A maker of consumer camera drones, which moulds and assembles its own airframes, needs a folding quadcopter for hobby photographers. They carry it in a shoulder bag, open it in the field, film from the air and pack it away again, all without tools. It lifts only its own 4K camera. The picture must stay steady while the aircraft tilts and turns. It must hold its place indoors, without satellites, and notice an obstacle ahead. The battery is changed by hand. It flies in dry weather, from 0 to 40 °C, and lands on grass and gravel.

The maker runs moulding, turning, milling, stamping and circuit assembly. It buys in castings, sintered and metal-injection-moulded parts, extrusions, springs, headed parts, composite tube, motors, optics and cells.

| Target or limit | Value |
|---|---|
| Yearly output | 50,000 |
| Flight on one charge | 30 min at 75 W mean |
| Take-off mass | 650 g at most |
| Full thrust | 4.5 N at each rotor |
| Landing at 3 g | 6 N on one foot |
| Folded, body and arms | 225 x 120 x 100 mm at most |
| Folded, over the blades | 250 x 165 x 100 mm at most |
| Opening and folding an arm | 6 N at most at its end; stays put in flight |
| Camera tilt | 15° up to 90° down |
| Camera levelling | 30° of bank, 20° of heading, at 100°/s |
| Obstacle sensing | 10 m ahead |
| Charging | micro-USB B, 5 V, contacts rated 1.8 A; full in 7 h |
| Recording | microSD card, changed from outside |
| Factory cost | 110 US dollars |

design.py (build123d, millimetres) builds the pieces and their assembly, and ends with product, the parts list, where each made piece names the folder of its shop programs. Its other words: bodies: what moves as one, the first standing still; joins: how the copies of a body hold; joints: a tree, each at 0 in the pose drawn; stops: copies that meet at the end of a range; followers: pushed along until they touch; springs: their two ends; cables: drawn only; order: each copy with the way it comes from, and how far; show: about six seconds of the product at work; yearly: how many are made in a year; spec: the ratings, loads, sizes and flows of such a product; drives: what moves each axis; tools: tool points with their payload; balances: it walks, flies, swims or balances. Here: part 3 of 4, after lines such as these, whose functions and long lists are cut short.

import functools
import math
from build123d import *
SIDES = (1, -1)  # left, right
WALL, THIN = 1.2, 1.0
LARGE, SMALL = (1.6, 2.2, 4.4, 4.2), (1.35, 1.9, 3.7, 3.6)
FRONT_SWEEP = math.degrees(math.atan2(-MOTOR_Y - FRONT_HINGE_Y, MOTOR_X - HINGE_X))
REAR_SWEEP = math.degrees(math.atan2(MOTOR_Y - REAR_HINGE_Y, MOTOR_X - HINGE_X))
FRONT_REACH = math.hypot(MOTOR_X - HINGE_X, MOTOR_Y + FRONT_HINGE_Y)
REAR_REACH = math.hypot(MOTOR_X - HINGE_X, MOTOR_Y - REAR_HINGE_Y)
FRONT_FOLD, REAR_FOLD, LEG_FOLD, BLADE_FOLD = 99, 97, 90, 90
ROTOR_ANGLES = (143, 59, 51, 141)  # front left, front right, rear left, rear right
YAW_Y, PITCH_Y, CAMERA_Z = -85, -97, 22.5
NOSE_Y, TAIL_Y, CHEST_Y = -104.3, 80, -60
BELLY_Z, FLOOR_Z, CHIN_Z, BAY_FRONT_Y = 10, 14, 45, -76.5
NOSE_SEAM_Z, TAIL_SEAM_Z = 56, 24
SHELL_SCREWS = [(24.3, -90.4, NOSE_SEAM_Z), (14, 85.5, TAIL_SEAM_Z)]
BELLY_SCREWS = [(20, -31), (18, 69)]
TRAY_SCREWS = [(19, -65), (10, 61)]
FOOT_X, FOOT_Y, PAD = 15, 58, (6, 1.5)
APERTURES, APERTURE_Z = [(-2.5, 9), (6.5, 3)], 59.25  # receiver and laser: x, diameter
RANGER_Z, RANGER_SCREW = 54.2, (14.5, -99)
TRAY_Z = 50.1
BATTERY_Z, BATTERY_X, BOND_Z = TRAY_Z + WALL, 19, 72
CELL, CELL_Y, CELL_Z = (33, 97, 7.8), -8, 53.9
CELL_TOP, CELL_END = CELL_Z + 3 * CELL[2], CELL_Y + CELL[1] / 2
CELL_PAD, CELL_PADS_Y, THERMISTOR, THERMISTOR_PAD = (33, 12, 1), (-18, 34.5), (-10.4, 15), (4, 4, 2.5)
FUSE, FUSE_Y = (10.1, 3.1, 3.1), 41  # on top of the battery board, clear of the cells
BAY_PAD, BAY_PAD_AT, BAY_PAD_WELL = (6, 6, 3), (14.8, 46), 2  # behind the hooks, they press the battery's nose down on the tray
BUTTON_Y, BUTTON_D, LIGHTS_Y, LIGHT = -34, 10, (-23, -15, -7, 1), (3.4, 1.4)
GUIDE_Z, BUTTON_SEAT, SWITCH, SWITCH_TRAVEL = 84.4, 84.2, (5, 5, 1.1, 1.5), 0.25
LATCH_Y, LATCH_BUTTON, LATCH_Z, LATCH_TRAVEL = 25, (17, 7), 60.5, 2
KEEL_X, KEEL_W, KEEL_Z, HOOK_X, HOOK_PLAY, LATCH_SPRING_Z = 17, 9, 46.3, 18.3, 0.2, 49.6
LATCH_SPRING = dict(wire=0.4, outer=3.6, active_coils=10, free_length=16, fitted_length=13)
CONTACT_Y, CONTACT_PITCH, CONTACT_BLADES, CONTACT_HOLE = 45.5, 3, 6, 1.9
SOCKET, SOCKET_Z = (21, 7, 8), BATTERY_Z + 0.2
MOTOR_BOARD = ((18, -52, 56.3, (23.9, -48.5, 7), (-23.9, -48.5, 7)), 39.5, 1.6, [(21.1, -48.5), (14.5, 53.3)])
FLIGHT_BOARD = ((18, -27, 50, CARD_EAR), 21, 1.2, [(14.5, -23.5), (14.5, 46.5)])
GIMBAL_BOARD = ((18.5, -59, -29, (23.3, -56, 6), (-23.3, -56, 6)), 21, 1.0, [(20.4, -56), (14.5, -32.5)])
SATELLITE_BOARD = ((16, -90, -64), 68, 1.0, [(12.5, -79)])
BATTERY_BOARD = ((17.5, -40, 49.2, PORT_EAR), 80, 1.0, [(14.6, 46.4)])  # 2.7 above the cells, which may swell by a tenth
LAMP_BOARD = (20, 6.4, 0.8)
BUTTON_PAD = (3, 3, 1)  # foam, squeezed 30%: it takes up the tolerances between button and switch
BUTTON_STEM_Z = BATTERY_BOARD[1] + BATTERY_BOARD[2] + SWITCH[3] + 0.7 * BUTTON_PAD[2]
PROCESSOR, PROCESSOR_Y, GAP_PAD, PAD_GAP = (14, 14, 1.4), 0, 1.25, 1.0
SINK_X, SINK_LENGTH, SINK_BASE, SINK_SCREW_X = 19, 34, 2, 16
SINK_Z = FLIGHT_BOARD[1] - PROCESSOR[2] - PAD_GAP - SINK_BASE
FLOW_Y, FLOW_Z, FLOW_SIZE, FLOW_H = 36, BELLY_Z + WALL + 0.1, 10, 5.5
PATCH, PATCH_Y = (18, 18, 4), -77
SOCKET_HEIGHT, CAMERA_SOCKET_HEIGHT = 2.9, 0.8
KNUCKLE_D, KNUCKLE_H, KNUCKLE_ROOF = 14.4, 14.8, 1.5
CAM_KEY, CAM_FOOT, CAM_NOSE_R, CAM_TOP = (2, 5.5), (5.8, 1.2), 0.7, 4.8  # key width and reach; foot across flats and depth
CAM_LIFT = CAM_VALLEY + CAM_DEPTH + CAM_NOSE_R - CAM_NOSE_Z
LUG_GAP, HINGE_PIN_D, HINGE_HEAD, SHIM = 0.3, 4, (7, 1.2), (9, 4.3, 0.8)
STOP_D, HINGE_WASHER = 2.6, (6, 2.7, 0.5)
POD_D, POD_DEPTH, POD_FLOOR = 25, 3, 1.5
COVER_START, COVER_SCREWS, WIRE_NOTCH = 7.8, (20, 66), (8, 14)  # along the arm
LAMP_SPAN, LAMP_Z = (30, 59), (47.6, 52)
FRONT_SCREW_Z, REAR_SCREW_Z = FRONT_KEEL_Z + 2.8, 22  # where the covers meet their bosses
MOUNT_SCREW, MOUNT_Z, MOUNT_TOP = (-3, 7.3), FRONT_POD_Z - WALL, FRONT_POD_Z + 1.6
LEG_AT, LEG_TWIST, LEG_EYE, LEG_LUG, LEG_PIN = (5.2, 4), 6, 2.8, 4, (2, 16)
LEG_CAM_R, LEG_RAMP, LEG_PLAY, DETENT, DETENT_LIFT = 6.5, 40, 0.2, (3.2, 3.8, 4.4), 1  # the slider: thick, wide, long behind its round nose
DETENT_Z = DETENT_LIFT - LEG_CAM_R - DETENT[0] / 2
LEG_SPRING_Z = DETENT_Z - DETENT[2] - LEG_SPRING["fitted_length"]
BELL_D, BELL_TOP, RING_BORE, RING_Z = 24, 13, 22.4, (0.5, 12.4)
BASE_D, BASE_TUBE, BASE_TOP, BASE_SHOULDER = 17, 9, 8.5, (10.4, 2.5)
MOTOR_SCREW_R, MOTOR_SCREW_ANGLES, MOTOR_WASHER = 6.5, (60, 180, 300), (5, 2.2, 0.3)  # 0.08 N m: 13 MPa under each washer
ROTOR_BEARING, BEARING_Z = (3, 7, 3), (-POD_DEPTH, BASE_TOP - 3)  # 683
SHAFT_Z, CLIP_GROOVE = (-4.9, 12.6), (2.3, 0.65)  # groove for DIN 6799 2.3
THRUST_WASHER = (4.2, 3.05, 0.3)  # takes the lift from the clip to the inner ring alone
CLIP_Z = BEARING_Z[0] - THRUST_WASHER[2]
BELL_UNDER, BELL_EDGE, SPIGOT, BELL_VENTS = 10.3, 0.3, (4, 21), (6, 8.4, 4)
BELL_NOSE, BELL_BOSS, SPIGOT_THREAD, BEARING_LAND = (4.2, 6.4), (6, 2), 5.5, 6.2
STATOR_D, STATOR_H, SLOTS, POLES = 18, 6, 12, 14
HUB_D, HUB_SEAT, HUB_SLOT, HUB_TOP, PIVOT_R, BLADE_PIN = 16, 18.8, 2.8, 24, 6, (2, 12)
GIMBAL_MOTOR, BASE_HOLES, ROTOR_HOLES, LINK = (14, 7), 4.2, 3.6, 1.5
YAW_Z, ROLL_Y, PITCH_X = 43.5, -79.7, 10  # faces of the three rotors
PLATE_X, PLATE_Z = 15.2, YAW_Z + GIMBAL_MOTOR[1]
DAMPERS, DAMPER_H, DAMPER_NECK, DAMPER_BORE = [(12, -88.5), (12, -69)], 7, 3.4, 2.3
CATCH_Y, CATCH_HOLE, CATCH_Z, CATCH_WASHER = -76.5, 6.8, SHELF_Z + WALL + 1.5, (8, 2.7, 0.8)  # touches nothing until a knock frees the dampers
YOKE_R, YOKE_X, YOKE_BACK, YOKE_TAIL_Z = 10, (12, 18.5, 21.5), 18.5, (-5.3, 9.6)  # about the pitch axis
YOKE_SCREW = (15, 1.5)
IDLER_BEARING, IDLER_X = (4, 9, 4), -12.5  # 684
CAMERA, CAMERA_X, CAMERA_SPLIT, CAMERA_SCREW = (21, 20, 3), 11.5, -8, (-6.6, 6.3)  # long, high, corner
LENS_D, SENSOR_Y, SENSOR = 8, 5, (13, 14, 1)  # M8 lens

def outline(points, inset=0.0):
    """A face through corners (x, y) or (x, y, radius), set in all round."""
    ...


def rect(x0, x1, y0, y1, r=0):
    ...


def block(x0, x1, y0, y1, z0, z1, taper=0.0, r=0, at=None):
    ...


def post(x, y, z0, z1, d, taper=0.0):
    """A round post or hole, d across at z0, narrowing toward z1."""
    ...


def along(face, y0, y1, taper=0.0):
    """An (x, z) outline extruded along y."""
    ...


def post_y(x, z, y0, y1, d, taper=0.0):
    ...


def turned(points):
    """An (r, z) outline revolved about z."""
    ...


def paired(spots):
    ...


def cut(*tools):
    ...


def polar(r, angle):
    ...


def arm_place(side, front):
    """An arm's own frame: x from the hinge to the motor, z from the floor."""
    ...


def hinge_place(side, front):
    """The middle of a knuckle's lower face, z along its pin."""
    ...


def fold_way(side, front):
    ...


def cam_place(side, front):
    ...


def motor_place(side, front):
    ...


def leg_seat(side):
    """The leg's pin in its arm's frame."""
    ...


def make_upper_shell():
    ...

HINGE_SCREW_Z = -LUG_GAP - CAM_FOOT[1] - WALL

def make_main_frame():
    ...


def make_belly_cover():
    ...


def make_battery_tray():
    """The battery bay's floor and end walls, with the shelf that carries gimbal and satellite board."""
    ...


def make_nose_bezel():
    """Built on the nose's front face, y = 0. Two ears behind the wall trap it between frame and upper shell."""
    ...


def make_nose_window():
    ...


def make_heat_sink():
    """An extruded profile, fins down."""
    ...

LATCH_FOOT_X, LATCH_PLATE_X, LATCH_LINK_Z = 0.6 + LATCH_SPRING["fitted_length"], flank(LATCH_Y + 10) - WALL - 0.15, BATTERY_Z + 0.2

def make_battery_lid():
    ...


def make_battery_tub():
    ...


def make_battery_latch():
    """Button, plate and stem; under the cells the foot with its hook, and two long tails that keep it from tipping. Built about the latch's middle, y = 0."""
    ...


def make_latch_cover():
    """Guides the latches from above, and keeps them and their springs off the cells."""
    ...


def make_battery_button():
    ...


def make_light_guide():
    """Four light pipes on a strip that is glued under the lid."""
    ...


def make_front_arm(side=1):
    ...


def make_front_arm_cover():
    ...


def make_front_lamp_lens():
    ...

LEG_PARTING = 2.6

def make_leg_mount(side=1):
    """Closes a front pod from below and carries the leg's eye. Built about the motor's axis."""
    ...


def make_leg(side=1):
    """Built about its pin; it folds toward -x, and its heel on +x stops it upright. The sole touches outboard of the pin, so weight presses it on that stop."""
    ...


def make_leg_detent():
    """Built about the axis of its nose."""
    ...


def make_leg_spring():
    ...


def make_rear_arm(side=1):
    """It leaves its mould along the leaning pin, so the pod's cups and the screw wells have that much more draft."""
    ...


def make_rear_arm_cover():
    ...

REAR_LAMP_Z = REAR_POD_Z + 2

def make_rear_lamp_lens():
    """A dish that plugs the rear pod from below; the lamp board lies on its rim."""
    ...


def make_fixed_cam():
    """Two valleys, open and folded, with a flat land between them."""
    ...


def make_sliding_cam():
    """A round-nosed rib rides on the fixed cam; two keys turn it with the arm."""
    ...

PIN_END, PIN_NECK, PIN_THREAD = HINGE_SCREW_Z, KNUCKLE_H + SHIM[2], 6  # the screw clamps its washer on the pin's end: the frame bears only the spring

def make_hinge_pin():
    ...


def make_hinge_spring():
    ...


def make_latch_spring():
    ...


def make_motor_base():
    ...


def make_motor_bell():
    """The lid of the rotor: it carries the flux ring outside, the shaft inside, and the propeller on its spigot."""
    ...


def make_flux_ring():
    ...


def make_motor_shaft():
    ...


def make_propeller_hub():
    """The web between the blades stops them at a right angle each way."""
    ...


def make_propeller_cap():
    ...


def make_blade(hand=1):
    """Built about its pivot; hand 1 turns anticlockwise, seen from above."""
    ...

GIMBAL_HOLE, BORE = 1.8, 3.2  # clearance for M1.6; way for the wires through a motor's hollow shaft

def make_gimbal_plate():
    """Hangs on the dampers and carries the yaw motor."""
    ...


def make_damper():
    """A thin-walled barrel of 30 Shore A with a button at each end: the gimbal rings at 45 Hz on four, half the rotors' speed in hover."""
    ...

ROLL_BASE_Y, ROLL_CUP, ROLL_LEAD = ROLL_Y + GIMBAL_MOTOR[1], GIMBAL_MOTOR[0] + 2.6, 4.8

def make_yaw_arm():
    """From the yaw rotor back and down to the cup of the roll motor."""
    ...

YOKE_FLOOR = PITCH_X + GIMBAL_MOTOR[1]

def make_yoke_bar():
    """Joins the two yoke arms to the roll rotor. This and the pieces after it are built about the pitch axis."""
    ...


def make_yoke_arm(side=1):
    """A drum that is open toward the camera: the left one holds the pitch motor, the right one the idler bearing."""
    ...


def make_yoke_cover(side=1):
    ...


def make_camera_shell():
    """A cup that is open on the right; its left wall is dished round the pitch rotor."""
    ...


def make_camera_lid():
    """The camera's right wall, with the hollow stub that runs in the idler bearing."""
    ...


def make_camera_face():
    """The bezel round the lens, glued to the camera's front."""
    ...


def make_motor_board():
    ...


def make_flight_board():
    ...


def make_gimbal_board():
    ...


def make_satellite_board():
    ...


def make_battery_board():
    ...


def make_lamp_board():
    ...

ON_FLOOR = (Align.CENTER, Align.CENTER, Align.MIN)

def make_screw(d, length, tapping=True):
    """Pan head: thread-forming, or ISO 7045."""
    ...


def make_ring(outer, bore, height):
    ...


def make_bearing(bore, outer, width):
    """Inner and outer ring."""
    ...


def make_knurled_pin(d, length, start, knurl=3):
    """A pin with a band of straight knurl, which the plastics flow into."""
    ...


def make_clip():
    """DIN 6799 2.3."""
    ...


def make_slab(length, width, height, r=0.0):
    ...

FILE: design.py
def make_foot():
    with BuildPart() as foot:
        add(post(0, 0, 0, -PAD[1], PAD[0], 14))
    return foot.part


def make_stator():
    """Twelve wound teeth on a laminated ring."""
    z = BASE_SHOULDER[1]
    with BuildPart() as stator:
        with BuildSketch(Plane.XY.offset(z)):
            Circle(STATOR_D / 2)
            Circle(STATOR_D / 2 - 0.6, mode=Mode.SUBTRACT)
            with PolarLocations(STATOR_D / 2, SLOTS, 180 / SLOTS):
                Rectangle(2, 1, mode=Mode.SUBTRACT)
            with PolarLocations(6.8, SLOTS):
                Rectangle(3.6, 1.2)
            Circle(5.5)
            Circle(BASE_TUBE / 2 + 0.02, mode=Mode.SUBTRACT)
        extrude(amount=STATOR_H)
        with Locations((0, 0, z + STATOR_H / 2)), PolarLocations(7, SLOTS):
            Box(2.4, 2.7, STATOR_H + 2.4)
    return stator.part


def make_magnet_set():
    """Fourteen arc magnets in their spacing comb."""
    outer, inner, z = RING_BORE / 2 - 0.03, STATOR_D / 2 + 0.3, BASE_SHOULDER[1] - 0.5
    with BuildPart() as magnets:
        with BuildSketch(Plane.XY.offset(z)):
            Circle(outer)
            Circle(inner, mode=Mode.SUBTRACT)
        extrude(amount=BELL_UNDER - z - 0.3)
        with Locations((0, 0, z)), PolarLocations(outer - 1, POLES):
            Box(3, 0.9, STATOR_H + 1, align=ON_FLOOR, mode=Mode.SUBTRACT)
    return magnets.part


def make_gimbal_stator():
    """Base at z = 0, with two M1.6 holes."""
    with BuildPart() as stator:
        add(turned([(2.05, 0), (GIMBAL_MOTOR[0] / 2, 0), (GIMBAL_MOTOR[0] / 2, 1.5), (5.7, 1.5), (5.7, 3.8), (2.05, 3.8)]))
        cut(*[post(v * BASE_HOLES, 0, 0, 3.2, 1.6) for v in SIDES])
    return stator.part


def make_gimbal_rotor():
    """Bell with a hollow shaft, and two M1.6 holes in its face."""
    r, top = GIMBAL_MOTOR[0] / 2 - 0.1, GIMBAL_MOTOR[1]
    with BuildPart() as rotor:
        add(turned([(BORE / 2, 0.3), (2, 0.3), (2, 3.9), (5.9, 3.9), (5.9, 1.8), (r, 1.8), (r, top), (BORE / 2, top)]))
        cut(*[post(v * ROTOR_HOLES, 0, top, 3.9, 1.6) for v in SIDES])
    return rotor.part


def make_camera_module():
    """Sensor board with its lens holder."""
    with BuildPart() as module:
        add(along(outline(rect(-SENSOR[0] / 2, SENSOR[0] / 2, -SENSOR[1] / 2, SENSOR[1] / 2)), SENSOR_Y, SENSOR_Y + SENSOR[2]))
        add(along(outline(rect(-5, 5, -5, 5, 1)), SENSOR_Y, -2))
        cut(post_y(0, 0, -2, 2, LENS_D))
    return module.part


def make_lens():
    with BuildPart() as lens:
        add(turned([(0, -2), (LENS_D / 2, -2), (LENS_D / 2, 10.6), (3, 10.6), (2.4, 10), (1.3, 10.4), (0, 10.5)]))
    return lens.part


def make_rangefinder():
    """Laser and receiver in one case, with two ears."""
    (x, y), front = RANGER_SCREW, NOSE_Y + 1.8
    with BuildPart() as unit:
        add([block(-11, 11, front, front + 9, RANGER_Z, RANGER_Z + 10.8), block(-x - 2.3, x + 2.3, y - 2.3, y + 2.3, RANGER_Z, RANGER_Z + THIN, r=2)])
        for u, d in APERTURES:
            add(post_y(u, APERTURE_Z, front, NOSE_Y - 2.1, d))
            cut(post_y(u, APERTURE_Z, NOSE_Y - 2.1, NOSE_Y - 2.1 + d / 12, 0.75 * d, 60))
        cut(*[post(v * x, y, RANGER_Z, RANGER_Z + 2, SMALL[1]) for v in SIDES])
    return unit.part


def make_flow_camera():
    with BuildPart() as unit:
        Box(FLOW_SIZE, FLOW_SIZE, FLOW_H, align=ON_FLOOR)
        add(post(0, 0, 0, -1, 5))
    return unit.part


PLUG_H = TRAY_Z + 1 - MOTOR_BOARD[1] - MOTOR_BOARD[2]


def make_switch():
    """Case and plunger of a tactile switch."""
    with BuildPart() as case:
        Box(*SWITCH[:3], align=ON_FLOOR)
        cut(post(0, 0, SWITCH[2], 0.5, 2.1))
    with BuildPart() as plunger:
        add(post(0, 0, 0.5 + SWITCH_TRAVEL, SWITCH[3], 2))
    return case.part, plunger.part


def make_battery_plug():
    with BuildPart() as plug:
        Box(19, 6, PLUG_H, align=ON_FLOOR)
        with Locations((0, 0, PLUG_H)), GridLocations(CONTACT_PITCH, 0, CONTACT_BLADES, 1):
            Box(0.6, 4, 6.5, align=ON_FLOOR)
    return plug.part


def make_battery_socket():
    with BuildPart() as socket:
        Box(*SOCKET, align=ON_FLOOR)
        with GridLocations(CONTACT_PITCH, 0, CONTACT_BLADES, 1):
            Box(0.64, 4.8, 6.5, align=ON_FLOOR, mode=Mode.SUBTRACT)
            cut(block(-1, 1, -3, 3, 0, 1.1, 35))  # lead-in
    return socket.part


# ---------------------------------------------------------------- places

ARMS = [(side, front) for front in (True, False) for side in SIDES]
ARM_NAMES = ["front left", "front right", "rear left", "rear right"]
HANDS = (-1, 1, 1, -1)
DOWN = Rot(180, 0, 0)  # a screw's head looks down
TO_LEFT, TO_RIGHT, TO_NOSE = Rot(0, 90, 0), Rot(0, -90, 0), Rot(90, 0, 0)
HINGES = [hinge_place(*arm) for arm in ARMS]
MOTORS = [motor_place(*arm) for arm in ARMS]
ROTORS = [Pos(motor.position) * Rot(0, 0, angle) for motor, angle in zip(MOTORS, ROTOR_ANGLES)]
PIVOTS = [[rotor * Rot(0, 0, turn) * Pos(PIVOT_R, 0, HUB_SEAT + HUB_SLOT / 2) for turn in (0, 180)] for rotor in ROTORS]
LEGS = [arm_place(side, True) * leg_seat(side) for side in SIDES]
PITCH = Pos(0, PITCH_Y, CAMERA_Z)
# the bases of the yaw, roll and pitch motors, z toward the rotor
GIMBAL_MOTORS = [Pos(0, YAW_Y, PLATE_Z) * DOWN, Pos(0, ROLL_BASE_Y, CAMERA_Z) * TO_NOSE, PITCH * Pos(YOKE_FLOOR, 0, 0) * TO_RIGHT * Rot(0, 0, 90)]
LATCHES = [Pos(0, LATCH_Y, 0) * Rot(0, 0, 90 - 90 * side) for side in SIDES]
BOARDS = [FLIGHT_BOARD, GIMBAL_BOARD, MOTOR_BOARD, SATELLITE_BOARD]
MOTOR_SEATS = [motor * Pos(*polar(MOTOR_SCREW_R, a), -POD_DEPTH - POD_FLOOR) * DOWN for motor in MOTORS for a in MOTOR_SCREW_ANGLES]
LAMPS = [*[arm_place(side, True) * Pos(sum(LAMP_SPAN) / 2, 0, LAMP_Z[1] + LAMP_BOARD[2]) * DOWN for side in SIDES],
         *[arm_place(side, False) * Pos(REAR_REACH, 0, REAR_LAMP_Z + LAMP_BOARD[2]) * Rot(0, 0, 90 * side) * DOWN for side in SIDES]]
ANTENNA, ANTENNA_Z = (16, 8, 0.6), -31.5

if __name__ == "__main__":
    large_screw, small_screw, short_screw = make_screw(2, 6), make_screw(1.7, 6), make_screw(1.7, 5)
    m2x5, m2x6, m16x4 = (make_screw(d, length, False) for d, length in ((2, 5), (2, 6), (1.6, 4)))
    hinge_washer, motor_washer, thrust_washer = make_ring(*HINGE_WASHER), make_ring(*MOTOR_WASHER), make_ring(*THRUST_WASHER)
    rotor_inner, rotor_outer = make_bearing(*ROTOR_BEARING)
    idler_inner, idler_outer = make_bearing(*IDLER_BEARING)
    foot, damper, latch, latch_spring, cell = make_foot(), make_damper(), make_battery_latch(), make_latch_spring(), make_slab(*CELL, 1)
    front_cover, rear_cover, front_lens, rear_lens, lamp_board = make_front_arm_cover(), make_rear_arm_cover(), make_front_lamp_lens(), make_rear_lamp_lens(), make_lamp_board()
    fixed_cam, sliding_cam, hinge_spring, hinge_pin, shim = make_fixed_cam(), make_sliding_cam(), make_hinge_spring(), make_hinge_pin(), make_ring(*SHIM)
    base, stator, bell, flux_ring, magnets, shaft, clip = make_motor_base(), make_stator(), make_motor_bell(), make_flux_ring(), make_magnet_set(), make_motor_shaft(), make_clip()
    hub, cap, blade_a, blade_b, blade_pin, leg_pin = make_propeller_hub(), make_propeller_cap(), make_blade(), make_blade(-1), make_knurled_pin(*BLADE_PIN, 3.5), make_knurled_pin(*LEG_PIN, 0.6)
    gimbal_stator, gimbal_rotor, antenna, detent, leg_spring = make_gimbal_stator(), make_gimbal_rotor(), make_slab(*ANTENNA), make_leg_detent(), make_leg_spring()
    (switch, plunger), cell_pad, bay_pad = make_switch(), make_slab(*CELL_PAD), make_slab(*BAY_PAD)
    assembly = Compound(children=[
        Location() * make_main_frame(),  # Main frame-1
        Location() * make_upper_shell(),  # Upper shell-1
        Location() * make_belly_cover(),  # Belly cover-1

        Location() * make_battery_tray(),  # Battery tray-1
        *[Pos(x, y, BATTERY_Z - BAY_PAD_WELL) * bay_pad for x, y in paired([BAY_PAD_AT])],  # Bay pad
        Pos(0, NOSE_Y, 0) * make_nose_bezel(),  # Nose bezel-1
        Pos(0, NOSE_Y, 0) * make_nose_window(),  # Nose window-1
        Location() * make_rangefinder(),  # Rangefinder-1
        Pos(0, FLOW_Y, FLOW_Z) * make_flow_camera(),  # Flow camera-1
        *[Pos(x, y, PAD[1]) * foot for x, y in paired([(FOOT_X, FOOT_Y)])],  # Foot pad
        Pos(0, PROCESSOR_Y, SINK_Z) * make_heat_sink(),  # Heat sink-1
        Pos(0, PROCESSOR_Y, SINK_Z + SINK_BASE) * make_slab(*PROCESSOR[:2], GAP_PAD),  # Thermal pad-1
        Pos(0, PROCESSOR_Y, FLIGHT_BOARD[1] - PROCESSOR[2]) * make_slab(*PROCESSOR),  # Video processor-1
        Pos(0, 0, FLIGHT_BOARD[1]) * make_flight_board(),  # Flight board-1
        Pos(0, 0, GIMBAL_BOARD[1]) * make_gimbal_board(),  # Gimbal board-1
        Pos(0, 0, MOTOR_BOARD[1]) * make_motor_board(),  # Motor board-1
        Pos(0, 0, SATELLITE_BOARD[1]) * make_satellite_board(),  # Satellite board-1
        Pos(0, PATCH_Y, SATELLITE_BOARD[1] + SATELLITE_BOARD[2]) * make_slab(*PATCH, 2),  # Patch antenna-1
        Pos(0, CONTACT_Y, MOTOR_BOARD[1] + MOTOR_BOARD[2]) * make_battery_plug(),  # Battery plug-1
        *[Pos(x, y, z - WALL) * DOWN * large_screw for x, y, z in paired(SHELL_SCREWS)],  # Shell screw
        *[Pos(x, y, FLOOR_Z - WALL) * DOWN * large_screw for x, y in paired(BELLY_SCREWS)],  # Belly screw
        *[Pos(x, y, BATTERY_Z if y < 0 else TAIL_SEAM_Z + WALL) * large_screw for x, y in paired(TRAY_SCREWS)],  # Tray screw
        *[Pos(x, y, z + thickness) * small_screw for _, z, thickness, screws in BOARDS for x, y in paired(screws)],  # Board screw
        *[Pos(x, y, RANGER_Z + THIN) * small_screw for x, y in paired([RANGER_SCREW])],  # Rangefinder screw
        *[Pos(x, y, FLOOR_Z) * DOWN * m2x5 for x, y in paired([(SINK_SCREW_X, PROCESSOR_Y)])],  # Sink screw

        Location() * make_battery_tub(),  # Battery tub-1
        Location() * make_battery_lid(),  # Battery lid-1
        *[Pos(0, CELL_Y, CELL_Z + k * CELL[2]) * cell for k in range(3)],  # Cell
        *[Pos(0, y, CELL_TOP) * cell_pad for y in CELL_PADS_Y],  # Cell pad
        Pos(*THERMISTOR, CELL_TOP) * make_slab(*THERMISTOR_PAD),  # Thermistor pad-1
        Pos(0, FUSE_Y, BATTERY_BOARD[1] + BATTERY_BOARD[2]) * make_slab(*FUSE),  # Fuse-1
        Pos(0, LATCH_Y, CELL_Z - THIN) * make_latch_cover(),  # Latch cover-1
        Pos(0, BUTTON_Y, BUTTON_STEM_Z - BUTTON_PAD[2]) * make_slab(*BUTTON_PAD),  # Button pad-1
        Pos(0, 0, BATTERY_BOARD[1]) * make_battery_board(),  # Battery board-1
        *[Pos(x, y, BATTERY_BOARD[1] + BATTERY_BOARD[2]) * short_screw for x, y in paired(BATTERY_BOARD[3])],  # Battery screw
        Pos(0, CONTACT_Y, SOCKET_Z) * make_battery_socket(),  # Battery socket-1
        Pos(0, BUTTON_Y, 0) * make_battery_button(),  # Battery button-1
        Pos(0, BUTTON_Y, BATTERY_BOARD[1] + BATTERY_BOARD[2]) * switch,  # Power switch-1
        Pos(0, BUTTON_Y, BATTERY_BOARD[1] + BATTERY_BOARD[2]) * plunger,  # Switch plunger-1
        Location() * make_light_guide(),  # Light guide-1
        *[place * latch for place in LATCHES],  # Battery latch
        *[place * Pos(LATCH_FOOT_X, 0, LATCH_SPRING_Z) * TO_RIGHT * latch_spring for place in LATCHES],  # Latch spring

        arm_place(1, True) * make_front_arm(),  # Left front arm-1
        arm_place(-1, True) * make_front_arm(-1),  # Right front arm-1
        arm_place(1, False) * make_rear_arm(),  # Left rear arm-1
        arm_place(-1, False) * make_rear_arm(-1),  # Right rear arm-1
        *[arm_place(side, True) * front_cover for side in SIDES],  # Front arm cover
        *[arm_place(side, False) * rear_cover for side in SIDES],  # Rear arm cover
        *[arm_place(side, front) * Pos(x, 0, (FRONT_SCREW_Z if front else REAR_SCREW_Z) - WALL) * DOWN * small_screw for side, front in ARMS for x in COVER_SCREWS],  # Cover screw
        *[arm_place(side, True) * front_lens for side in SIDES],  # Front lamp lens
        *[arm_place(side, False) * Pos(REAR_REACH, 0, 0) * rear_lens for side in SIDES],  # Rear lamp lens
        *[place * lamp_board for place in LAMPS],  # Lamp board
        arm_place(1, True) * Pos(FRONT_REACH, 0, 0) * make_leg_mount(),  # Left leg mount-1
        arm_place(-1, True) * Pos(FRONT_REACH, 0, 0) * make_leg_mount(-1),  # Right leg mount-1
        *[arm_place(side, True) * Pos(FRONT_REACH + MOUNT_SCREW[0], v * MOUNT_SCREW[1], MOUNT_TOP - WALL) * DOWN * small_screw for side in SIDES for v in SIDES],  # Mount screw
        LEGS[0] * make_leg(),  # Left leg-1
        LEGS[1] * make_leg(-1),  # Right leg-1
        *[leg * Pos(0, side * (LEG_PIN[1] / 2 + 0.3), 0) * Rot(90 * side, 0, 0) * leg_pin for leg, side in zip(LEGS, SIDES)],  # Leg pin
        *[leg * Pos(0, 0, DETENT_Z) * detent for leg in LEGS],  # Leg detent
        *[leg * Pos(0, 0, LEG_SPRING_Z) * leg_spring for leg in LEGS],  # Leg spring
        *[leg * Pos(LEG_PARTING - 0.3, 0, ANTENNA_Z) * TO_RIGHT * antenna for leg in LEGS],  # Antenna
        *[cam_place(*arm) * fixed_cam for arm in ARMS],  # Fixed cam
        *[hinge * sliding_cam for hinge in HINGES],  # Sliding cam
        *[hinge * Pos(0, 0, CAM_TOP) * hinge_spring for hinge in HINGES],  # Hinge spring
        *[hinge * Pos(0, 0, KNUCKLE_H) * shim for hinge in HINGES],  # Hinge shim
        *[hinge * hinge_pin for hinge in HINGES],  # Hinge pin
        *[hinge * Pos(0, 0, HINGE_SCREW_Z) * DOWN * hinge_washer for hinge in HINGES],  # Hinge washer
        *[hinge * Pos(0, 0, HINGE_SCREW_Z - HINGE_WASHER[2]) * DOWN * m2x5 for hinge in HINGES],  # Hinge screw

        *[motor * base for motor in MOTORS],  # Motor base
        *[motor * stator for motor in MOTORS],  # Stator
        *[motor * Pos(0, 0, z) * rotor_outer for motor in MOTORS for z in BEARING_Z],  # Bearing outer ring
        *[motor * Pos(0, 0, z) * rotor_inner for motor in MOTORS for z in BEARING_Z],  # Bearing inner ring
        *[seat * motor_washer for seat in MOTOR_SEATS],  # Motor washer
        *[seat * Pos(0, 0, MOTOR_WASHER[2]) * m2x5 for seat in MOTOR_SEATS],  # Motor screw
        *[rotor * bell for rotor in ROTORS],  # Motor bell
        *[rotor * flux_ring for rotor in ROTORS],  # Flux ring
        *[rotor * magnets for rotor in ROTORS],  # Magnet set
        *[rotor * shaft for rotor in ROTORS],  # Motor shaft
        *[rotor * Pos(0, 0, CLIP_Z) * thrust_washer for rotor in ROTORS],  # Thrust washer
        *[rotor * Pos(0, 0, CLIP_Z - CLIP_GROOVE[1] + 0.02) * clip for rotor in ROTORS],  # Shaft clip
        *[rotor * hub for rotor in ROTORS],  # Propeller hub
        *[rotor * cap for rotor in ROTORS],  # Propeller cap
        *[rotor * Pos(v * PIVOT_R, 0, HUB_SEAT + HUB_SLOT + 1.3 - BLADE_PIN[1]) * blade_pin for rotor in ROTORS for v in SIDES],  # Blade pin
        *[rotor * Pos(0, 0, HUB_TOP - 1) * m2x6 for rotor in ROTORS],  # Hub screw
        *[pivot * blade_a for pivots, hand in zip(PIVOTS, HANDS) if hand > 0 for pivot in pivots],  # Blade A
        *[pivot * blade_b for pivots, hand in zip(PIVOTS, HANDS) if hand < 0 for pivot in pivots],  # Blade B

        *[Pos(x, y, PLATE_Z + LINK) * damper for x, y in paired(DAMPERS)],  # Damper
        Location() * make_gimbal_plate(),  # Gimbal plate-1
        Pos(0, CATCH_Y, CATCH_Z) * make_ring(*CATCH_WASHER),  # Catch washer-1
        Pos(0, CATCH_Y, CATCH_Z + CATCH_WASHER[2]) * large_screw,  # Catch screw-1
        Location() * make_yaw_arm(),  # Yaw arm-1
        *[place * gimbal_stator for place in GIMBAL_MOTORS],  # Gimbal stator
        *[place * gimbal_rotor for place in GIMBAL_MOTORS],  # Gimbal rotor
        *[place * Pos(v * BASE_HOLES, 0, -LINK) * DOWN * m16x4 for place in GIMBAL_MOTORS for v in SIDES],  # Stator screw
        *[place * Pos(v * ROTOR_HOLES, 0, GIMBAL_MOTOR[1] + LINK) * m16x4 for place in GIMBAL_MOTORS for v in SIDES],  # Rotor screw
        PITCH * make_yoke_bar(),  # Yoke bar-1
        PITCH * make_yoke_arm(),  # Left yoke arm-1
        PITCH * make_yoke_arm(-1),  # Right yoke arm-1
        PITCH * make_yoke_cover(),  # Left yoke cover-1
        PITCH * make_yoke_cover(-1),  # Right yoke cover-1
        *[PITCH * Pos(side * YOKE_X[1], *YOKE_SCREW) * way * short_screw for side, way in zip(SIDES, (TO_LEFT, TO_RIGHT))],  # Yoke screw
        PITCH * Pos(IDLER_X, 0, 0) * TO_RIGHT * idler_outer,  # Idler outer ring-1
        PITCH * Pos(IDLER_X, 0, 0) * TO_RIGHT * idler_inner,  # Idler inner ring-1
        PITCH * make_camera_shell(),  # Camera shell-1
        PITCH * make_camera_lid(),  # Camera lid-1
        PITCH * make_camera_face(),  # Camera face-1
        PITCH * make_camera_module(),  # Camera module-1
        PITCH * TO_NOSE * make_lens(),  # Lens-1
        *[PITCH * Pos(CAMERA_SPLIT - 1.6, CAMERA_SCREW[0], v * CAMERA_SCREW[1]) * TO_RIGHT * small_screw for v in SIDES],  # Camera screw
    ])


# ---------------------------------------------------------------- product

def copies(name, *numbers):
    return [f"{name}-{n}" for n in numbers]


def nth(name, k, each=1):
    """The copies that belong to arm k."""
    return copies(name, *range(k * each + 1, (k + 1) * each + 1))


def spot(place, x=0.0, y=0.0, z=0.0):
    return [round(v, 3) for v in (place * Pos(x, y, z)).position]


def way_of(place, x=0.0, y=0.0, z=0.0):
    return [round(v, 5) for v in (place * Pos(x, y, z)).position - place.position]


def put(names, way=None, travel=30, **more):
    names = [names] if isinstance(names, str) else names
    return {"put": names, "from": list(way), "travel": travel, **more} if way else {"put": names}


def group(name, *steps):
    return {"group": name, "steps": list(steps)}


def made(name, material, finish, **more):
    return {name: {"folder": name.lower().replace(" ", "_"), "material": material, "finish": finish, **more}}


def tapped(x, z0, z1):
    return [{"male": False, "d": 1.6, "pitch": 0.35, "from": [v * x, 0, z0], "to": [v * x, 0, z1]} for v in SIDES]


def m2(spots, z0, z1):
    return [{"male": False, "d": 2, "pitch": 0.4, "from": [x, y, z0], "to": [x, y, z1]} for x, y in spots]


ABOVE, BELOW, LEFT, RIGHT, AHEAD, BEHIND = (0, 0, 1), (0, 0, -1), (1, 0, 0), (-1, 0, 0), (0, -1, 0), (0, 1, 0)
GREY, DARK, BLACK = "#5f6b7e plastic", "#4a484f plastic", "#1b1a1e plastic"
ARM_COPIES = ["Left front arm-1", "Right front arm-1", "Left rear arm-1", "Right rear arm-1"]
BLADES = [copies("Blade B", 1, 2), copies("Blade A", 1, 2), copies("Blade A", 3, 4), copies("Blade B", 3, 4)]
GIMBAL_UNIT = "brushless gimbal motor 1104, 12 V 0.5 A, hollow shaft 4 x 3.2, two bearings, Hall sensors"
SWITCH_UNIT = "tactile switch 5 x 5 x 1.5, 12 V 50 mA, 3.4 N"
MOTOR_UNIT = "frameless brushless motor 1806, wound stator and magnet rotor, 12 slots 14 poles, 1400 rpm/V, 11.1 V 9 A"

pieces = {
    "Rangefinder": {"bought": "laser rangefinder module 5 V 0.3 W, 15 m", "finish": "#c9d2dc plastic", "material": "PC", "grams": 4},
    "Flow camera": {"bought": "optical flow camera module 3.3 V", "finish": "black plastic", "material": "PC", "grams": 1},
    "Foot pad": {"bought": "FOOT 6x1.5"},
    "Thermal pad": {"bought": "thermal pad 14 x 14 x 1.25, 3 W/mK", "finish": "blue rubber", "material": "silicone", "grams": 0.5},
    "Video processor": {"bought": "4K video processor chip with 256 MB of DDR3L in its package, BGA 14 x 14, 2 W", "finish": "black plastic", "grams": 0.7},
    "Patch antenna": {"bought": "ceramic GNSS patch antenna 18 x 18 x 4", "finish": "#d9b48a plastic", "material": "ceramic", "grams": 6},
    "Battery plug": {"bought": "blade battery connector, 6 blades, 40 A, male", "finish": "black plastic", "material": "PA6-GF30", "grams": 2.5},
    "Battery socket": {"bought": "blade battery connector, 6 ways, 40 A, female", "finish": "black plastic", "material": "PA6-GF30", "grams": 2.5},
    "Power switch": {"bought": SWITCH_UNIT, "finish": "steel", "grams": 0.1}, "Switch plunger": {"bought": SWITCH_UNIT, "finish": "brass", "grams": 0.02},
    "Cell": {"bought": "lithium polymer pouch cell 783397, 3.7 V 3500 mAh 15 C", "finish": "aluminium", "grams": 60},
    "Cell pad": {"bought": "self-adhesive foam pad 33 x 12 x 1", "finish": "black rubber", "material": "foam", "grams": 0.05},
    "Bay pad": {"bought": "self-adhesive foam pad 6 x 6 x 3, firm, 0.2 MPa at 25%", "finish": "black rubber", "material": "foam", "grams": 0.04},
    "Button pad": {"bought": "self-adhesive foam pad 3 x 3 x 1", "finish": "black rubber", "material": "foam", "grams": 0.01},
    "Thermistor pad": {"bought": "thermal pad 4 x 4 x 2.5, 3 W/mK", "finish": "blue rubber", "material": "silicone", "grams": 0.1},
    "Fuse": {"bought": "ceramic fuse 10.1 x 3.1 x 3.1, 50 A 60 V", "finish": "white plastic", "material": "ceramic", "grams": 0.3},
    "Antenna": {"bought": "printed dipole antenna 5 GHz, self-adhesive, with coaxial lead", "finish": "black plastic", "grams": 0.4},
    "Leg pin": {"bought": "knurled pin 2 x 16", "finish": "stainless steel", "material": "stainless steel 304", "grams": 0.4},
    "Blade pin": {"bought": "knurled pin 2 x 12", "finish": "stainless steel", "material": "stainless steel 304", "grams": 0.3},
    "Thrust washer": {"bought": "brass shim washer 3 x 4.2 x 0.3", "finish": "brass", "material": "brass", "grams": 0.02},
    "Catch washer": {"bought": "large washer DIN 9021, 2.7 x 8 x 0.8", "finish": "zinc steel", "material": "mild steel S235", "grams": 0.3},
    "Motor washer": {"bought": "ISO7089 M2"}, "Hinge washer": {"bought": "ISO7089 M2.5"}, "Hinge shim": {"bought": "NYLON M4"}, "Shaft clip": {"bought": "DIN6799 2.3"},
    "Bearing outer ring": {"bought": "BEARING 683"}, "Bearing inner ring": {"bought": "BEARING 683"},
    "Idler outer ring": {"bought": "BEARING 684"}, "Idler inner ring": {"bought": "BEARING 684"},
    "Stator": {"bought": MOTOR_UNIT, "finish": "copper", "material": "electrical steel M270-35A", "grams": 8},
    "Magnet set": {"bought": MOTOR_UNIT, "finish": "nickel", "material": "neodymium", "grams": 5},
    "Gimbal stator": {"bought": GIMBAL_UNIT, "finish": "black anodised aluminium", "material": "aluminium 6061-T6", "grams": 2.4, "threads": tapped(BASE_HOLES, 0, 3.2)},
    "Gimbal rotor": {"bought": GIMBAL_UNIT, "finish": "black anodised aluminium", "material": "aluminium 6061-T6", "grams": 2.4, "threads": tapped(ROTOR_HOLES, GIMBAL_MOTOR[1], 3.9)},
    "Camera module": {"bought": "4K image sensor module with inertial sensor and M8 lens holder, 3.3 V", "finish": "black plastic", "grams": 2,
                      "threads": [{"male": False, "d": LENS_D, "pitch": 0.5, "from": [0, -2, 0], "to": [0, 2, 0]}]},
    "Lens": {"bought": "M8 x 0.5 lens, f/2.15, 100 degrees", "finish": "#2a2c36 plastic", "material": "glass", "grams": 1.5,
             "threads": [{"male": True, "d": LENS_D, "pitch": 0.5, "from": [0, 0, -2], "to": [0, 0, 4]}]},
    **{f"{name} screw": {"bought": size} for size, names in {
        "TAPPING 2x6": ("Shell", "Belly", "Tray", "Catch"), "TAPPING 1.7x6": ("Board", "Rangefinder", "Cover", "Mount", "Camera"), "TAPPING 1.7x5": ("Yoke", "Battery"),
        "ISO7045 M2x5": ("Sink", "Motor", "Hinge"), "ISO7045 M2x6": ("Hub",), "ISO7045 M1.6x4": ("Stator", "Rotor")}.items() for name in names},
    **made("Heat sink", "aluminium 6063-T6", "aluminium", threads=m2(paired([(SINK_SCREW_X, 0)]), 0, SINK_BASE)),
    **made("Hinge pin", "cold-heading steel C10C", "zinc steel", threads=m2([(0, 0)], PIN_END, PIN_END + PIN_THREAD)),
    **made("Motor base", "aluminium 6061-T6", "aluminium", threads=m2([polar(MOTOR_SCREW_R, a) for a in MOTOR_SCREW_ANGLES], -POD_DEPTH, 0)),
    **made("Motor bell", "aluminium 6061-T6", "aluminium", threads=m2([(0, 0)], SPIGOT[1], SPIGOT[1] - SPIGOT_THREAD)),
}
for material, finish, names in [
    ("PC-ABS", GREY, ["Main frame", "Upper shell", "Belly cover", "Battery lid", "Battery tub", "Battery button", "Nose bezel", "Left front arm", "Right front arm", "Left rear arm",
                      "Right rear arm", "Front arm cover", "Rear arm cover", "Left leg mount", "Right leg mount", "Left leg", "Right leg"]),
    ("PC-ABS", BLACK, ["Battery tray", "Latch cover", "Gimbal plate", "Yaw arm", "Yoke bar", "Left yoke arm", "Right yoke arm", "Left yoke cover", "Right yoke cover", "Camera shell", "Camera lid", "Camera face"]),
    ("PC", "#2b2930 plastic", ["Nose window"]), ("PC", "#e4e8f0 plastic", ["Front lamp lens", "Rear lamp lens"]), ("PC", "clear", ["Light guide"]),
    ("acetal (POM)", GREY, ["Battery latch", "Leg detent"]), ("silicone", "black rubber", ["Damper"]),
    ("PA6-GF30", DARK, ["Blade A", "Blade B"]), ("PA6-GF30", "#2e2d32 plastic", ["Propeller hub", "Propeller cap"]),
    ("alloy steel 42CrMo4", "blackened steel", ["Fixed cam", "Sliding cam"]), ("spring steel", "steel", ["Hinge spring", "Leg spring"]), ("stainless steel 304", "stainless steel", ["Latch spring"]),
    ("mild steel S235", "nickel", ["Flux ring"]), ("stainless steel 420", "stainless steel", ["Motor shaft"]),
    ("FR4", "green", ["Motor board", "Flight board", "Gimbal board", "Satellite board", "Battery board", "Lamp board"]),
]:
    for name in names:
        pieces |= made(name, material, finish)

bodies = {
    "airframe": ["Main frame-1"],
    "battery": ["Battery tub-1", "Battery lid-1", *copies("Cell", 1, 2, 3), *copies("Cell pad", 1, 2), "Thermistor pad-1", "Fuse-1", "Latch cover-1", "Battery board-1", *copies("Battery screw", 1, 2), "Battery socket-1", "Power switch-1", "Light guide-1",
                *copies("Latch spring", 1, 2)],
    "button": ["Battery button-1", "Button pad-1", "Switch plunger-1"],
    "yaw stage": ["Yaw arm-1", "Gimbal rotor-1", "Gimbal stator-2", *copies("Rotor screw", 1, 2), *copies("Stator screw", 3, 4)],
    "yoke": ["Yoke bar-1", "Left yoke arm-1", "Right yoke arm-1", "Left yoke cover-1", "Right yoke cover-1", "Gimbal rotor-2", "Gimbal stator-3", "Idler outer ring-1",
             *copies("Rotor screw", 3, 4), *copies("Stator screw", 5, 6), *copies("Yoke screw", 1, 2)],
    "camera": ["Camera shell-1", "Camera lid-1", "Camera face-1", "Camera module-1", "Lens-1", "Gimbal rotor-3", "Idler inner ring-1", *copies("Rotor screw", 5, 6), *copies("Camera screw", 1, 2)],
}
joints = [
    {"name": "gimbal yaw", "type": "hinge", "on": "airframe", "moves": "yaw stage", "at": [0, YAW_Y, YAW_Z], "axis": [0, 0, 1], "range": [-25, 25]},
    {"name": "gimbal roll", "type": "hinge", "on": "yaw stage", "moves": "yoke", "at": [0, ROLL_Y, CAMERA_Z], "axis": [0, 1, 0], "range": [-35, 35]},
    {"name": "gimbal pitch", "type": "hinge", "on": "yoke", "moves": "camera", "at": [PITCH_X, PITCH_Y, CAMERA_Z], "axis": [1, 0, 0], "range": [-20, 100]},
    {"name": "battery lift", "type": "slide", "on": "airframe", "moves": "battery", "at": [0, 0, BATTERY_Z], "axis": [0, 0, 1], "range": [0, 45], "comes_out": True,
     "after": {"left latch": LATCH_TRAVEL, "right latch": LATCH_TRAVEL}, "holds_by": ["Battery latch-1", "Battery tray-1"]},
    {"name": "power button", "type": "slide", "on": "battery", "moves": "button", "at": [0, BUTTON_Y, BUTTON_SEAT], "axis": [0, 0, -1], "range": [0, SWITCH_TRAVEL],
     "holds_by": ["Switch plunger-1", "Power switch-1"]},  # the button travels 0.4 more than the plunger, into its foam pad
]
drives = [{"joint": f"gimbal {axis}", "by": [f"Gimbal stator-{n}", f"Gimbal rotor-{n}"], "rated": 0.004, "peak": 0.008, "speed": 100} for n, axis in enumerate(("yaw", "roll", "pitch"), 1)]
stops = [{"joint": "battery lift", "at": 0, "between": ["Battery tub-1", "Battery tray-1"]}, {"joint": "power button", "at": 0, "between": ["Battery button-1", "Battery lid-1"]},
         {"joint": "power button", "at": SWITCH_TRAVEL, "between": ["Switch plunger-1", "Power switch-1"]}]
# Pads, antennas, lamp lenses and yoke covers are stuck with adhesive tape, and lift off with a pick; the battery is solvent-bonded for good, fuse and all.
# Machine screws that turn or shake come with a dry locking patch on the tip, which stays in the metal thread. Liquid threadlocker would crack the PC-ABS.
joins = [
    ["Nose window-1", "Nose bezel-1", "glue"], ["Flow camera-1", "Main frame-1", "glue"], ["Thermal pad-1", "Heat sink-1", "glue"],
    ["Video processor-1", "Flight board-1", "solder"], ["Patch antenna-1", "Satellite board-1", "solder"], ["Battery plug-1", "Motor board-1", "solder"],
    ["Battery lid-1", "Battery tub-1", "glue"], ["Latch cover-1", "Battery tub-1", "glue"], ["Cell-1", "Battery tub-1", "glue"], ["Cell-2", "Cell-1", "glue"], ["Cell-3", "Cell-2", "glue"],
    *[[pad, "Cell-3", "glue"] for pad in (*copies("Cell pad", 1, 2), "Thermistor pad-1")], ["Fuse-1", "Battery board-1", "solder"], ["Button pad-1", "Battery button-1", "glue"],
    ["Battery socket-1", "Battery tub-1", "glue"], ["Light guide-1", "Battery lid-1", "glue"], ["Power switch-1", "Battery board-1", "solder"],
    ["Left yoke cover-1", "Left yoke arm-1", "glue"], ["Right yoke cover-1", "Right yoke arm-1", "glue"], ["Camera face-1", "Camera shell-1", "glue"],
    ["Idler outer ring-1", "Right yoke arm-1", "glue"], ["Lens-1", "Camera module-1", "glue"], ["Camera module-1", "Camera shell-1", "glue"],
    *[[f"{part} screw-{2 * n - k}", f"Gimbal {part.lower()}-{n}", "glue"] for part in ("Stator", "Rotor") for n in (1, 2, 3) for k in (0, 1)],
    *[[pad, "Belly cover-1", "glue"] for pad in copies("Foot pad", 1, 2)], *[[pad, "Battery tray-1", "glue"] for pad in copies("Bay pad", 1, 2)],
    *[[damper, other, "snap"] for damper in copies("Damper", 1, 2, 3, 4) for other in ("Battery tray-1", "Gimbal plate-1")],
]
springs, followers, arm_steps, hinge_steps, propeller_steps = [], [], [], [], []

for n, (word, place) in enumerate(zip(("left", "right"), LATCHES), 1):
    bodies[f"{word} latch"] = [f"Battery latch-{n}"]
    joints.append({"name": f"{word} latch", "type": "slide", "on": "battery", "moves": f"{word} latch", "at": spot(place, LATCH_FOOT_X, 0, LATCH_SPRING_Z), "axis": way_of(place, -1), "range": [0, LATCH_TRAVEL]})
    stops += [{"joint": f"{word} latch", "at": at, "between": [f"Battery latch-{n}", other]} for at, other in ((0, "Battery lid-1"), (LATCH_TRAVEL, "Battery tub-1"))]
    springs.append({"copy": f"Latch spring-{n}", "from": ["battery", spot(place, LATCH_FOOT_X - LATCH_SPRING["fitted_length"], 0, LATCH_SPRING_Z)],
                    "to": [f"{word} latch", spot(place, LATCH_FOOT_X, 0, LATCH_SPRING_Z)]})


def stowed(k):
    """Rotor and blades of arm k, turned so that the arm can fold: front blades in line along the arm, rear blades side by side beyond its end."""
    side, front = ARMS[k]
    heading, name = 90 - side * (90 - (FRONT_SWEEP if front else REAR_SWEEP)), ARM_NAMES[k]
    if front:
        return {f"{name} rotor": round((heading - side * 2 - ROTOR_ANGLES[k] + 90) % 180 - 90), f"{name} leg": LEG_FOLD}
    return {f"{name} rotor": round((heading - 90 + side * 12 - ROTOR_ANGLES[k] + 180) % 360 - 180), f"{name} blade 1": BLADE_FOLD, f"{name} blade 2": -BLADE_FOLD}

for k, ((side, front), name, arm, hinge, motor, rotor) in enumerate(zip(ARMS, ARM_NAMES, ARM_COPIES, HINGES, MOTORS, ROTORS)):
    n, word, pin_way, fold = k + 1, "Left" if side > 0 else "Right", way_of(hinge, z=1), FRONT_FOLD if front else REAR_FOLD
    against = [-v for v in pin_way]
    cover, lens = (f"{'Front' if front else 'Rear'} {part}-{k % 2 + 1}" for part in ("arm cover", "lamp lens"))
    outer_rings, inner_rings, blade_pins = nth("Bearing outer ring", k, 2), nth("Bearing inner ring", k, 2), nth("Blade pin", k, 2)
    bodies[f"{name} arm"] = [arm, cover, lens, f"Lamp board-{n}", f"Hinge spring-{n}", f"Motor base-{n}", f"Stator-{n}", *outer_rings, *nth("Motor washer", k, 3), *nth("Motor screw", k, 3),
                             *nth("Cover screw", k, 2)]
    bodies[f"{name} cam"] = [f"Sliding cam-{n}"]
    bodies[f"{name} rotor"] = [*[f"{part}-{n}" for part in ("Motor bell", "Flux ring", "Magnet set", "Motor shaft", "Thrust washer", "Shaft clip", "Propeller hub", "Propeller cap", "Hub screw")], *inner_rings, *blade_pins]
    # Nothing locks a fold: blades and legs are only parked first, so that they clear the body
    joints += [
        {"name": f"{name} fold", "type": "hinge", "on": "airframe", "moves": f"{name} arm", "at": spot(hinge), "axis": way_of(hinge, z=fold_way(side, front)), "range": [0, fold],
         "after": stowed(k) | stowed(k + 2) if front else stowed(k), "holds_by": [f"Sliding cam-{n}", f"Fixed cam-{n}"]},
        {"name": f"{name} cam", "type": "slide", "on": f"{name} arm", "moves": f"{name} cam", "at": spot(hinge, z=CAM_TOP), "axis": pin_way, "range": [0, round(CAM_LIFT + 0.1, 2)]},
        {"name": f"{name} rotor", "type": "hinge", "on": f"{name} arm", "moves": f"{name} rotor", "at": spot(motor), "axis": [0, 0, 1]},
    ]
    # 0.0068 N m per A. Hover: 1.5 N at 5,100 rpm and 0.021 N m, 4 W lost into the propeller's wash. Bursts of 9 A: 4.5 N at 8,700 rpm, 20 W lost.
    drives.append({"joint": f"{name} rotor", "by": [f"Stator-{n}", f"Magnet set-{n}"], "rated": 0.03, "peak": 0.06, "speed": 60000})
    followers.append({"joint": f"{name} cam", "between": [f"Sliding cam-{n}", f"Fixed cam-{n}"], "toward": -1})
    springs.append({"copy": f"Hinge spring-{n}", "from": [f"{name} arm", spot(hinge, z=KNUCKLE_H - KNUCKLE_ROOF)], "to": [f"{name} cam", spot(hinge, z=CAM_TOP)]})
    stops += [{"joint": f"{name} fold", "at": at, "between": [arm, "Main frame-1" if front else "Upper shell-1"]} for at in (0, fold)]
    for i, (blade, pivot) in enumerate(zip(BLADES[k], PIVOTS[k]), 1):
        bodies[f"{name} blade {i}"] = [blade]
        joints.append({"name": f"{name} blade {i}", "type": "hinge", "on": f"{name} rotor", "moves": f"{name} blade {i}", "at": spot(pivot), "axis": [0, 0, 1],
                       "range": [-BLADE_FOLD, BLADE_FOLD], "holds_by": "load"})  # flung straight by its own spin
        stops += [{"joint": f"{name} blade {i}", "at": v * BLADE_FOLD, "between": [blade, f"Propeller hub-{n}"]} for v in SIDES]
    joins += [[f"Stator-{n}", f"Motor base-{n}", "glue"], [f"Flux ring-{n}", f"Motor bell-{n}", "glue"], [f"Magnet set-{n}", f"Flux ring-{n}", "glue"],
              [f"Motor shaft-{n}", f"Motor bell-{n}", "press"], [f"Shaft clip-{n}", f"Motor shaft-{n}", "snap"], [lens, cover if front else arm, "glue"], [f"Lamp board-{n}", lens, "glue"],
              *[[ring, f"Motor base-{n}", "glue"] for ring in outer_rings], *[[pin, f"Propeller hub-{n}", "press"] for pin in blade_pins]]
    joins += [[ring, f"Motor shaft-{n}", "press"] for ring in inner_rings]  # a push fit, so that they can't creep on the shaft
    joins += [[f"Hub screw-{n}", f"Motor bell-{n}", "glue"], [f"Hinge screw-{n}", f"Hinge pin-{n}", "glue"], *[[screw, f"Motor base-{n}", "glue"] for screw in nth("Motor screw", k, 3)]]

    # No press force crosses the balls: a sleeve pushes the upper bearing up to the bell by its inner ring, and a hollow anvil backs the lower inner ring as the shaft goes in.
    arm_steps += [
        group(f"{name} bell", put(f"Motor bell-{n}"), put(f"Motor shaft-{n}", BELOW), put([outer_rings[1], inner_rings[1]], BELOW), put(f"Flux ring-{n}", BELOW), put(f"Magnet set-{n}", BELOW)),
        group(f"{name} motor", put(f"Motor base-{n}"), put([outer_rings[0], inner_rings[0]], BELOW), put(f"Stator-{n}", ABOVE),
              put(f"@{name} bell", ABOVE), put(f"Thrust washer-{n}", BELOW), put(f"Shaft clip-{n}", way_of(rotor, -1), 15)),
    ]
    fitting = [put(arm), put(f"@{name} motor", ABOVE), put(nth("Motor washer", k, 3), BELOW), put(nth("Motor screw", k, 3), BELOW)]
    if front:
        leg, mount, slider, place = f"{word} leg-1", f"{word} leg mount-1", f"Leg detent-{n}", LEGS[k]
        bodies[f"{name} arm"] += [mount, *nth("Mount screw", k, 2)]
        bodies[f"{name} leg"] = [leg, f"Leg pin-{n}", f"Antenna-{n}", f"Leg spring-{n}"]
        bodies[f"{name} detent"] = [slider]
        joints.append({"name": f"{name} leg", "type": "hinge", "on": f"{name} arm", "moves": f"{name} leg", "at": spot(place), "axis": way_of(place, y=1), "range": [0, LEG_FOLD],
                       "holds_by": [slider, mount], "lifted": True})
        joints.append({"name": f"{name} detent", "type": "slide", "on": f"{name} leg", "moves": f"{name} detent", "at": spot(place, z=DETENT_Z), "axis": [0, 0, -1], "range": [0, DETENT_LIFT + 0.1]})
        followers.append({"joint": f"{name} detent", "between": [slider, mount], "toward": -1})
        springs.append({"copy": f"Leg spring-{n}", "from": [f"{name} leg", spot(place, z=LEG_SPRING_Z)], "to": [f"{name} detent", spot(place, z=DETENT_Z - DETENT[2])]})
        stops += [{"joint": f"{name} leg", "at": at, "between": [leg, mount]} for at in (0, LEG_FOLD)]
        joins += [[f"Leg pin-{n}", leg, "press"], [f"Antenna-{n}", leg, "glue"]]
        arm_steps += [group(f"{name} lamp", put(cover), put(lens, BELOW), put(f"Lamp board-{n}", ABOVE)),
                      group(f"{name} leg", put(leg), put(f"Antenna-{n}", way_of(place, -1)), put(f"Leg spring-{n}", ABOVE), put(slider, ABOVE), put(mount, ABOVE),
                            put(f"Leg pin-{n}", way_of(place, y=side)))]
        fitting += [put(f"@{name} leg", BELOW), put(nth("Mount screw", k, 2), BELOW, 50), put(f"@{name} lamp", BELOW)]
    else:
        arm_steps.append(group(f"{name} lamp", put(lens), put(f"Lamp board-{n}", ABOVE)))
        fitting += [put(f"@{name} lamp", BELOW), put(cover, ABOVE)]
    arm_steps.append(group(f"{name} arm", *fitting, put(nth("Cover screw", k, 2), BELOW), put(f"Hinge spring-{n}", against), put(f"Sliding cam-{n}", against)))
    hinge_steps += [put(f"Fixed cam-{n}", pin_way), put(f"@{name} arm", pin_way, 70), put(f"Hinge shim-{n}", pin_way), put(f"Hinge pin-{n}", pin_way),
                    put(f"Hinge washer-{n}", against), put(f"Hinge screw-{n}", against)]
    propeller_steps += [group(f"{name} propeller", put(f"Propeller hub-{n}"), put(blade_pins, ABOVE), put(BLADES[k], ABOVE), put(f"Propeller cap-{n}", ABOVE)),
                        put(f"@{name} propeller", ABOVE), put(f"Hub screw-{n}", ABOVE)]

gimbal_motors = [[f"Gimbal stator-{n}", f"Gimbal rotor-{n}"] for n in (1, 2, 3)]
squeezed = {"Battery latch-1": [-LATCH_TRAVEL, 0, 0], "Battery latch-2": [LATCH_TRAVEL, 0, 0]}
order = [
    *arm_steps,
    group("flight board", put("Flight board-1"), put("Video processor-1", BELOW)),
    group("motor board", put("Motor board-1"), put("Battery plug-1", ABOVE)),
    group("satellite board", put("Satellite board-1"), put("Patch antenna-1", ABOVE)),
    group("tray", put("Battery tray-1"), put(copies("Bay pad", 1, 2), ABOVE)),
    group("sensor", put("Camera module-1"), put("Lens-1", AHEAD)),
    group("camera", put("Camera shell-1"), put(gimbal_motors[2], LEFT), put(copies("Rotor screw", 5, 6), RIGHT), put("@sensor", RIGHT), put("Camera lid-1", RIGHT),
          put(copies("Camera screw", 1, 2), RIGHT), put("Camera face-1", AHEAD)),
    group("idler", put("Right yoke arm-1"), put(["Idler outer ring-1", "Idler inner ring-1"], LEFT)),
    # Each lead of the gimbal is drawn through the shafts by its bare end, and soldered to its motor or the sensor board before that is fixed.
    group("gimbal", put("Yaw arm-1"), put(gimbal_motors[0], ABOVE), put(copies("Rotor screw", 1, 2), BELOW), put("Gimbal plate-1", ABOVE), put(copies("Stator screw", 1, 2), ABOVE),
          put(gimbal_motors[1], AHEAD), put(copies("Stator screw", 3, 4), BEHIND), put("Yoke bar-1", AHEAD), put(copies("Rotor screw", 3, 4), AHEAD), put("@camera", AHEAD),
          put("Left yoke arm-1", LEFT), put([*copies("Stator screw", 5, 6), "Yoke screw-1"], LEFT), put("@idler", RIGHT), put("Yoke screw-2", RIGHT),
          put("Left yoke cover-1", LEFT), put("Right yoke cover-1", RIGHT), put(copies("Damper", 1, 2, 3, 4), ABOVE)),
    group("nose", put("Nose bezel-1"), put("Nose window-1", AHEAD), put("Rangefinder-1", BEHIND)),
    group("belly", put("Belly cover-1"), put(copies("Foot pad", 1, 2), BELOW)),
    group("battery board", put("Battery board-1"), put(["Power switch-1", "Switch plunger-1"], ABOVE), put("Fuse-1", ABOVE)),
    group("battery lid", put("Battery lid-1"), put(["Battery button-1", "Light guide-1"], BELOW, 40), put("Button pad-1", BELOW, 40)),
    # The battery board comes down over its six leads, which are soldered from above; the lid carries no wire.
    group("battery", put("Battery tub-1"), put(copies("Latch spring", 1, 2), ABOVE), put("Battery latch-1", LEFT), put("Battery latch-2", RIGHT), put("Latch cover-1", ABOVE),
          put("Battery socket-1", BELOW), *[put(cell, ABOVE) for cell in copies("Cell", 1, 2, 3)], put([*copies("Cell pad", 1, 2), "Thermistor pad-1"], ABOVE),
          put("@battery board", ABOVE), put(copies("Battery screw", 1, 2), ABOVE), put("@battery lid", ABOVE, 40, aside=squeezed)),
    group("airframe", put("Main frame-1"), put("Heat sink-1", ABOVE, 50), put(copies("Sink screw", 1, 2), BELOW), put("Thermal pad-1", ABOVE, 50), put("@flight board", ABOVE, 50),
          put("Gimbal board-1", ABOVE, 50), put(copies("Board screw", *range(1, 9)), ABOVE, 50), put("Flow camera-1", BELOW), put("@nose", ABOVE), put(copies("Rangefinder screw", 1, 2), ABOVE),
          *hinge_steps,
          # Ribbons and antenna leads are plugged into the open flight board. The arms' wires are then soldered to the motor board from above, before the tray covers it.
          put("@motor board", ABOVE, 50), put(copies("Board screw", 9, 10, 11, 12), ABOVE, 50), put("@tray", ABOVE, 60), put(copies("Tray screw", 1, 2, 3, 4), ABOVE, 70),
          # The dampers are pulled through the open shelf by their tails, and the gimbal's four plugs are pressed home from below.
          put("@gimbal", BELOW, 70), put("Catch washer-1", ABOVE), put("Catch screw-1", ABOVE), put("@satellite board", ABOVE), put(copies("Board screw", 13, 14), ABOVE),
          put("Upper shell-1", ABOVE, 70), put(copies("Shell screw", 1, 2, 3, 4), BELOW, 50), put("@belly", BELOW), put(copies("Belly screw", 1, 2, 3, 4), BELOW),
          *propeller_steps),
    put("@battery"), put("@airframe", BELOW, 50, aside=squeezed),
]


def lead(d, colour, *runs):
    """A cable through corners, which are rounded. Each run is a body and its corners."""
    corners = [(body, Vector(corner)) for body, *points in runs for corner in points]
    legs = [b[1] - a[1] for a, b in zip(corners, corners[1:])]
    through = [(*corners[0], legs[0])]
    for (body, corner), before, after in zip(corners[1:], legs, legs[1:]):
        turn = math.radians(before.get_angle(after))
        radius, u, v = BEND * d, before.normalized(), after.normalized()
        if turn > 0.02:
            reach = radius * math.tan(turn / 2)
            through += [(body, corner - u * reach, u), *[(body, corner + (v - u).normalized() * (radius / math.cos(turn / 2) - radius), u + v)] * (turn > 0.9), (body, corner + v * reach, v)]
        else:
            through.append((body, corner, u))
    through.append((*corners[-1], legs[-1]))
    return {"d": d, "finish": f"{colour} rubber", "through": [[body, [round(c, 2) for c in at], [round(c, 3) for c in way.normalized()]] for body, at, way in through]}


def ribbon(cores, *corners, way=1):
    """Cores side by side within the airframe, one for each pin of the sockets. Red is pin 1; way is the sense in which the pins count along x."""
    colours = ["red", *["white"] * (cores - 2), "black"][::way]
    return [lead(RIBBON, colour, ("airframe", *[(x + (k - (cores - 1) / 2) * RIBBON, y, z) for x, y, z in corners])) for k, colour in enumerate(colours)]


def on_top(board, socket, rise=0.0):
    return (*socket, board[1] + board[2] + SOCKET_HEIGHT + rise)


BEND, PHASE_WIRE, LAMP_WIRE, COAX, RIBBON, PACK_WIRE = 3.3, 1.2, 0.6, 0.8, 0.6, 2.2
GIMBAL_WIRE = 1.2  # seven cores of 0.4, or twelve coaxial cores of 0.29; three such bundles fill 42% of the yaw shaft
MOTOR_TOP, LANE = MOTOR_BOARD[1] + MOTOR_BOARD[2], 3.1
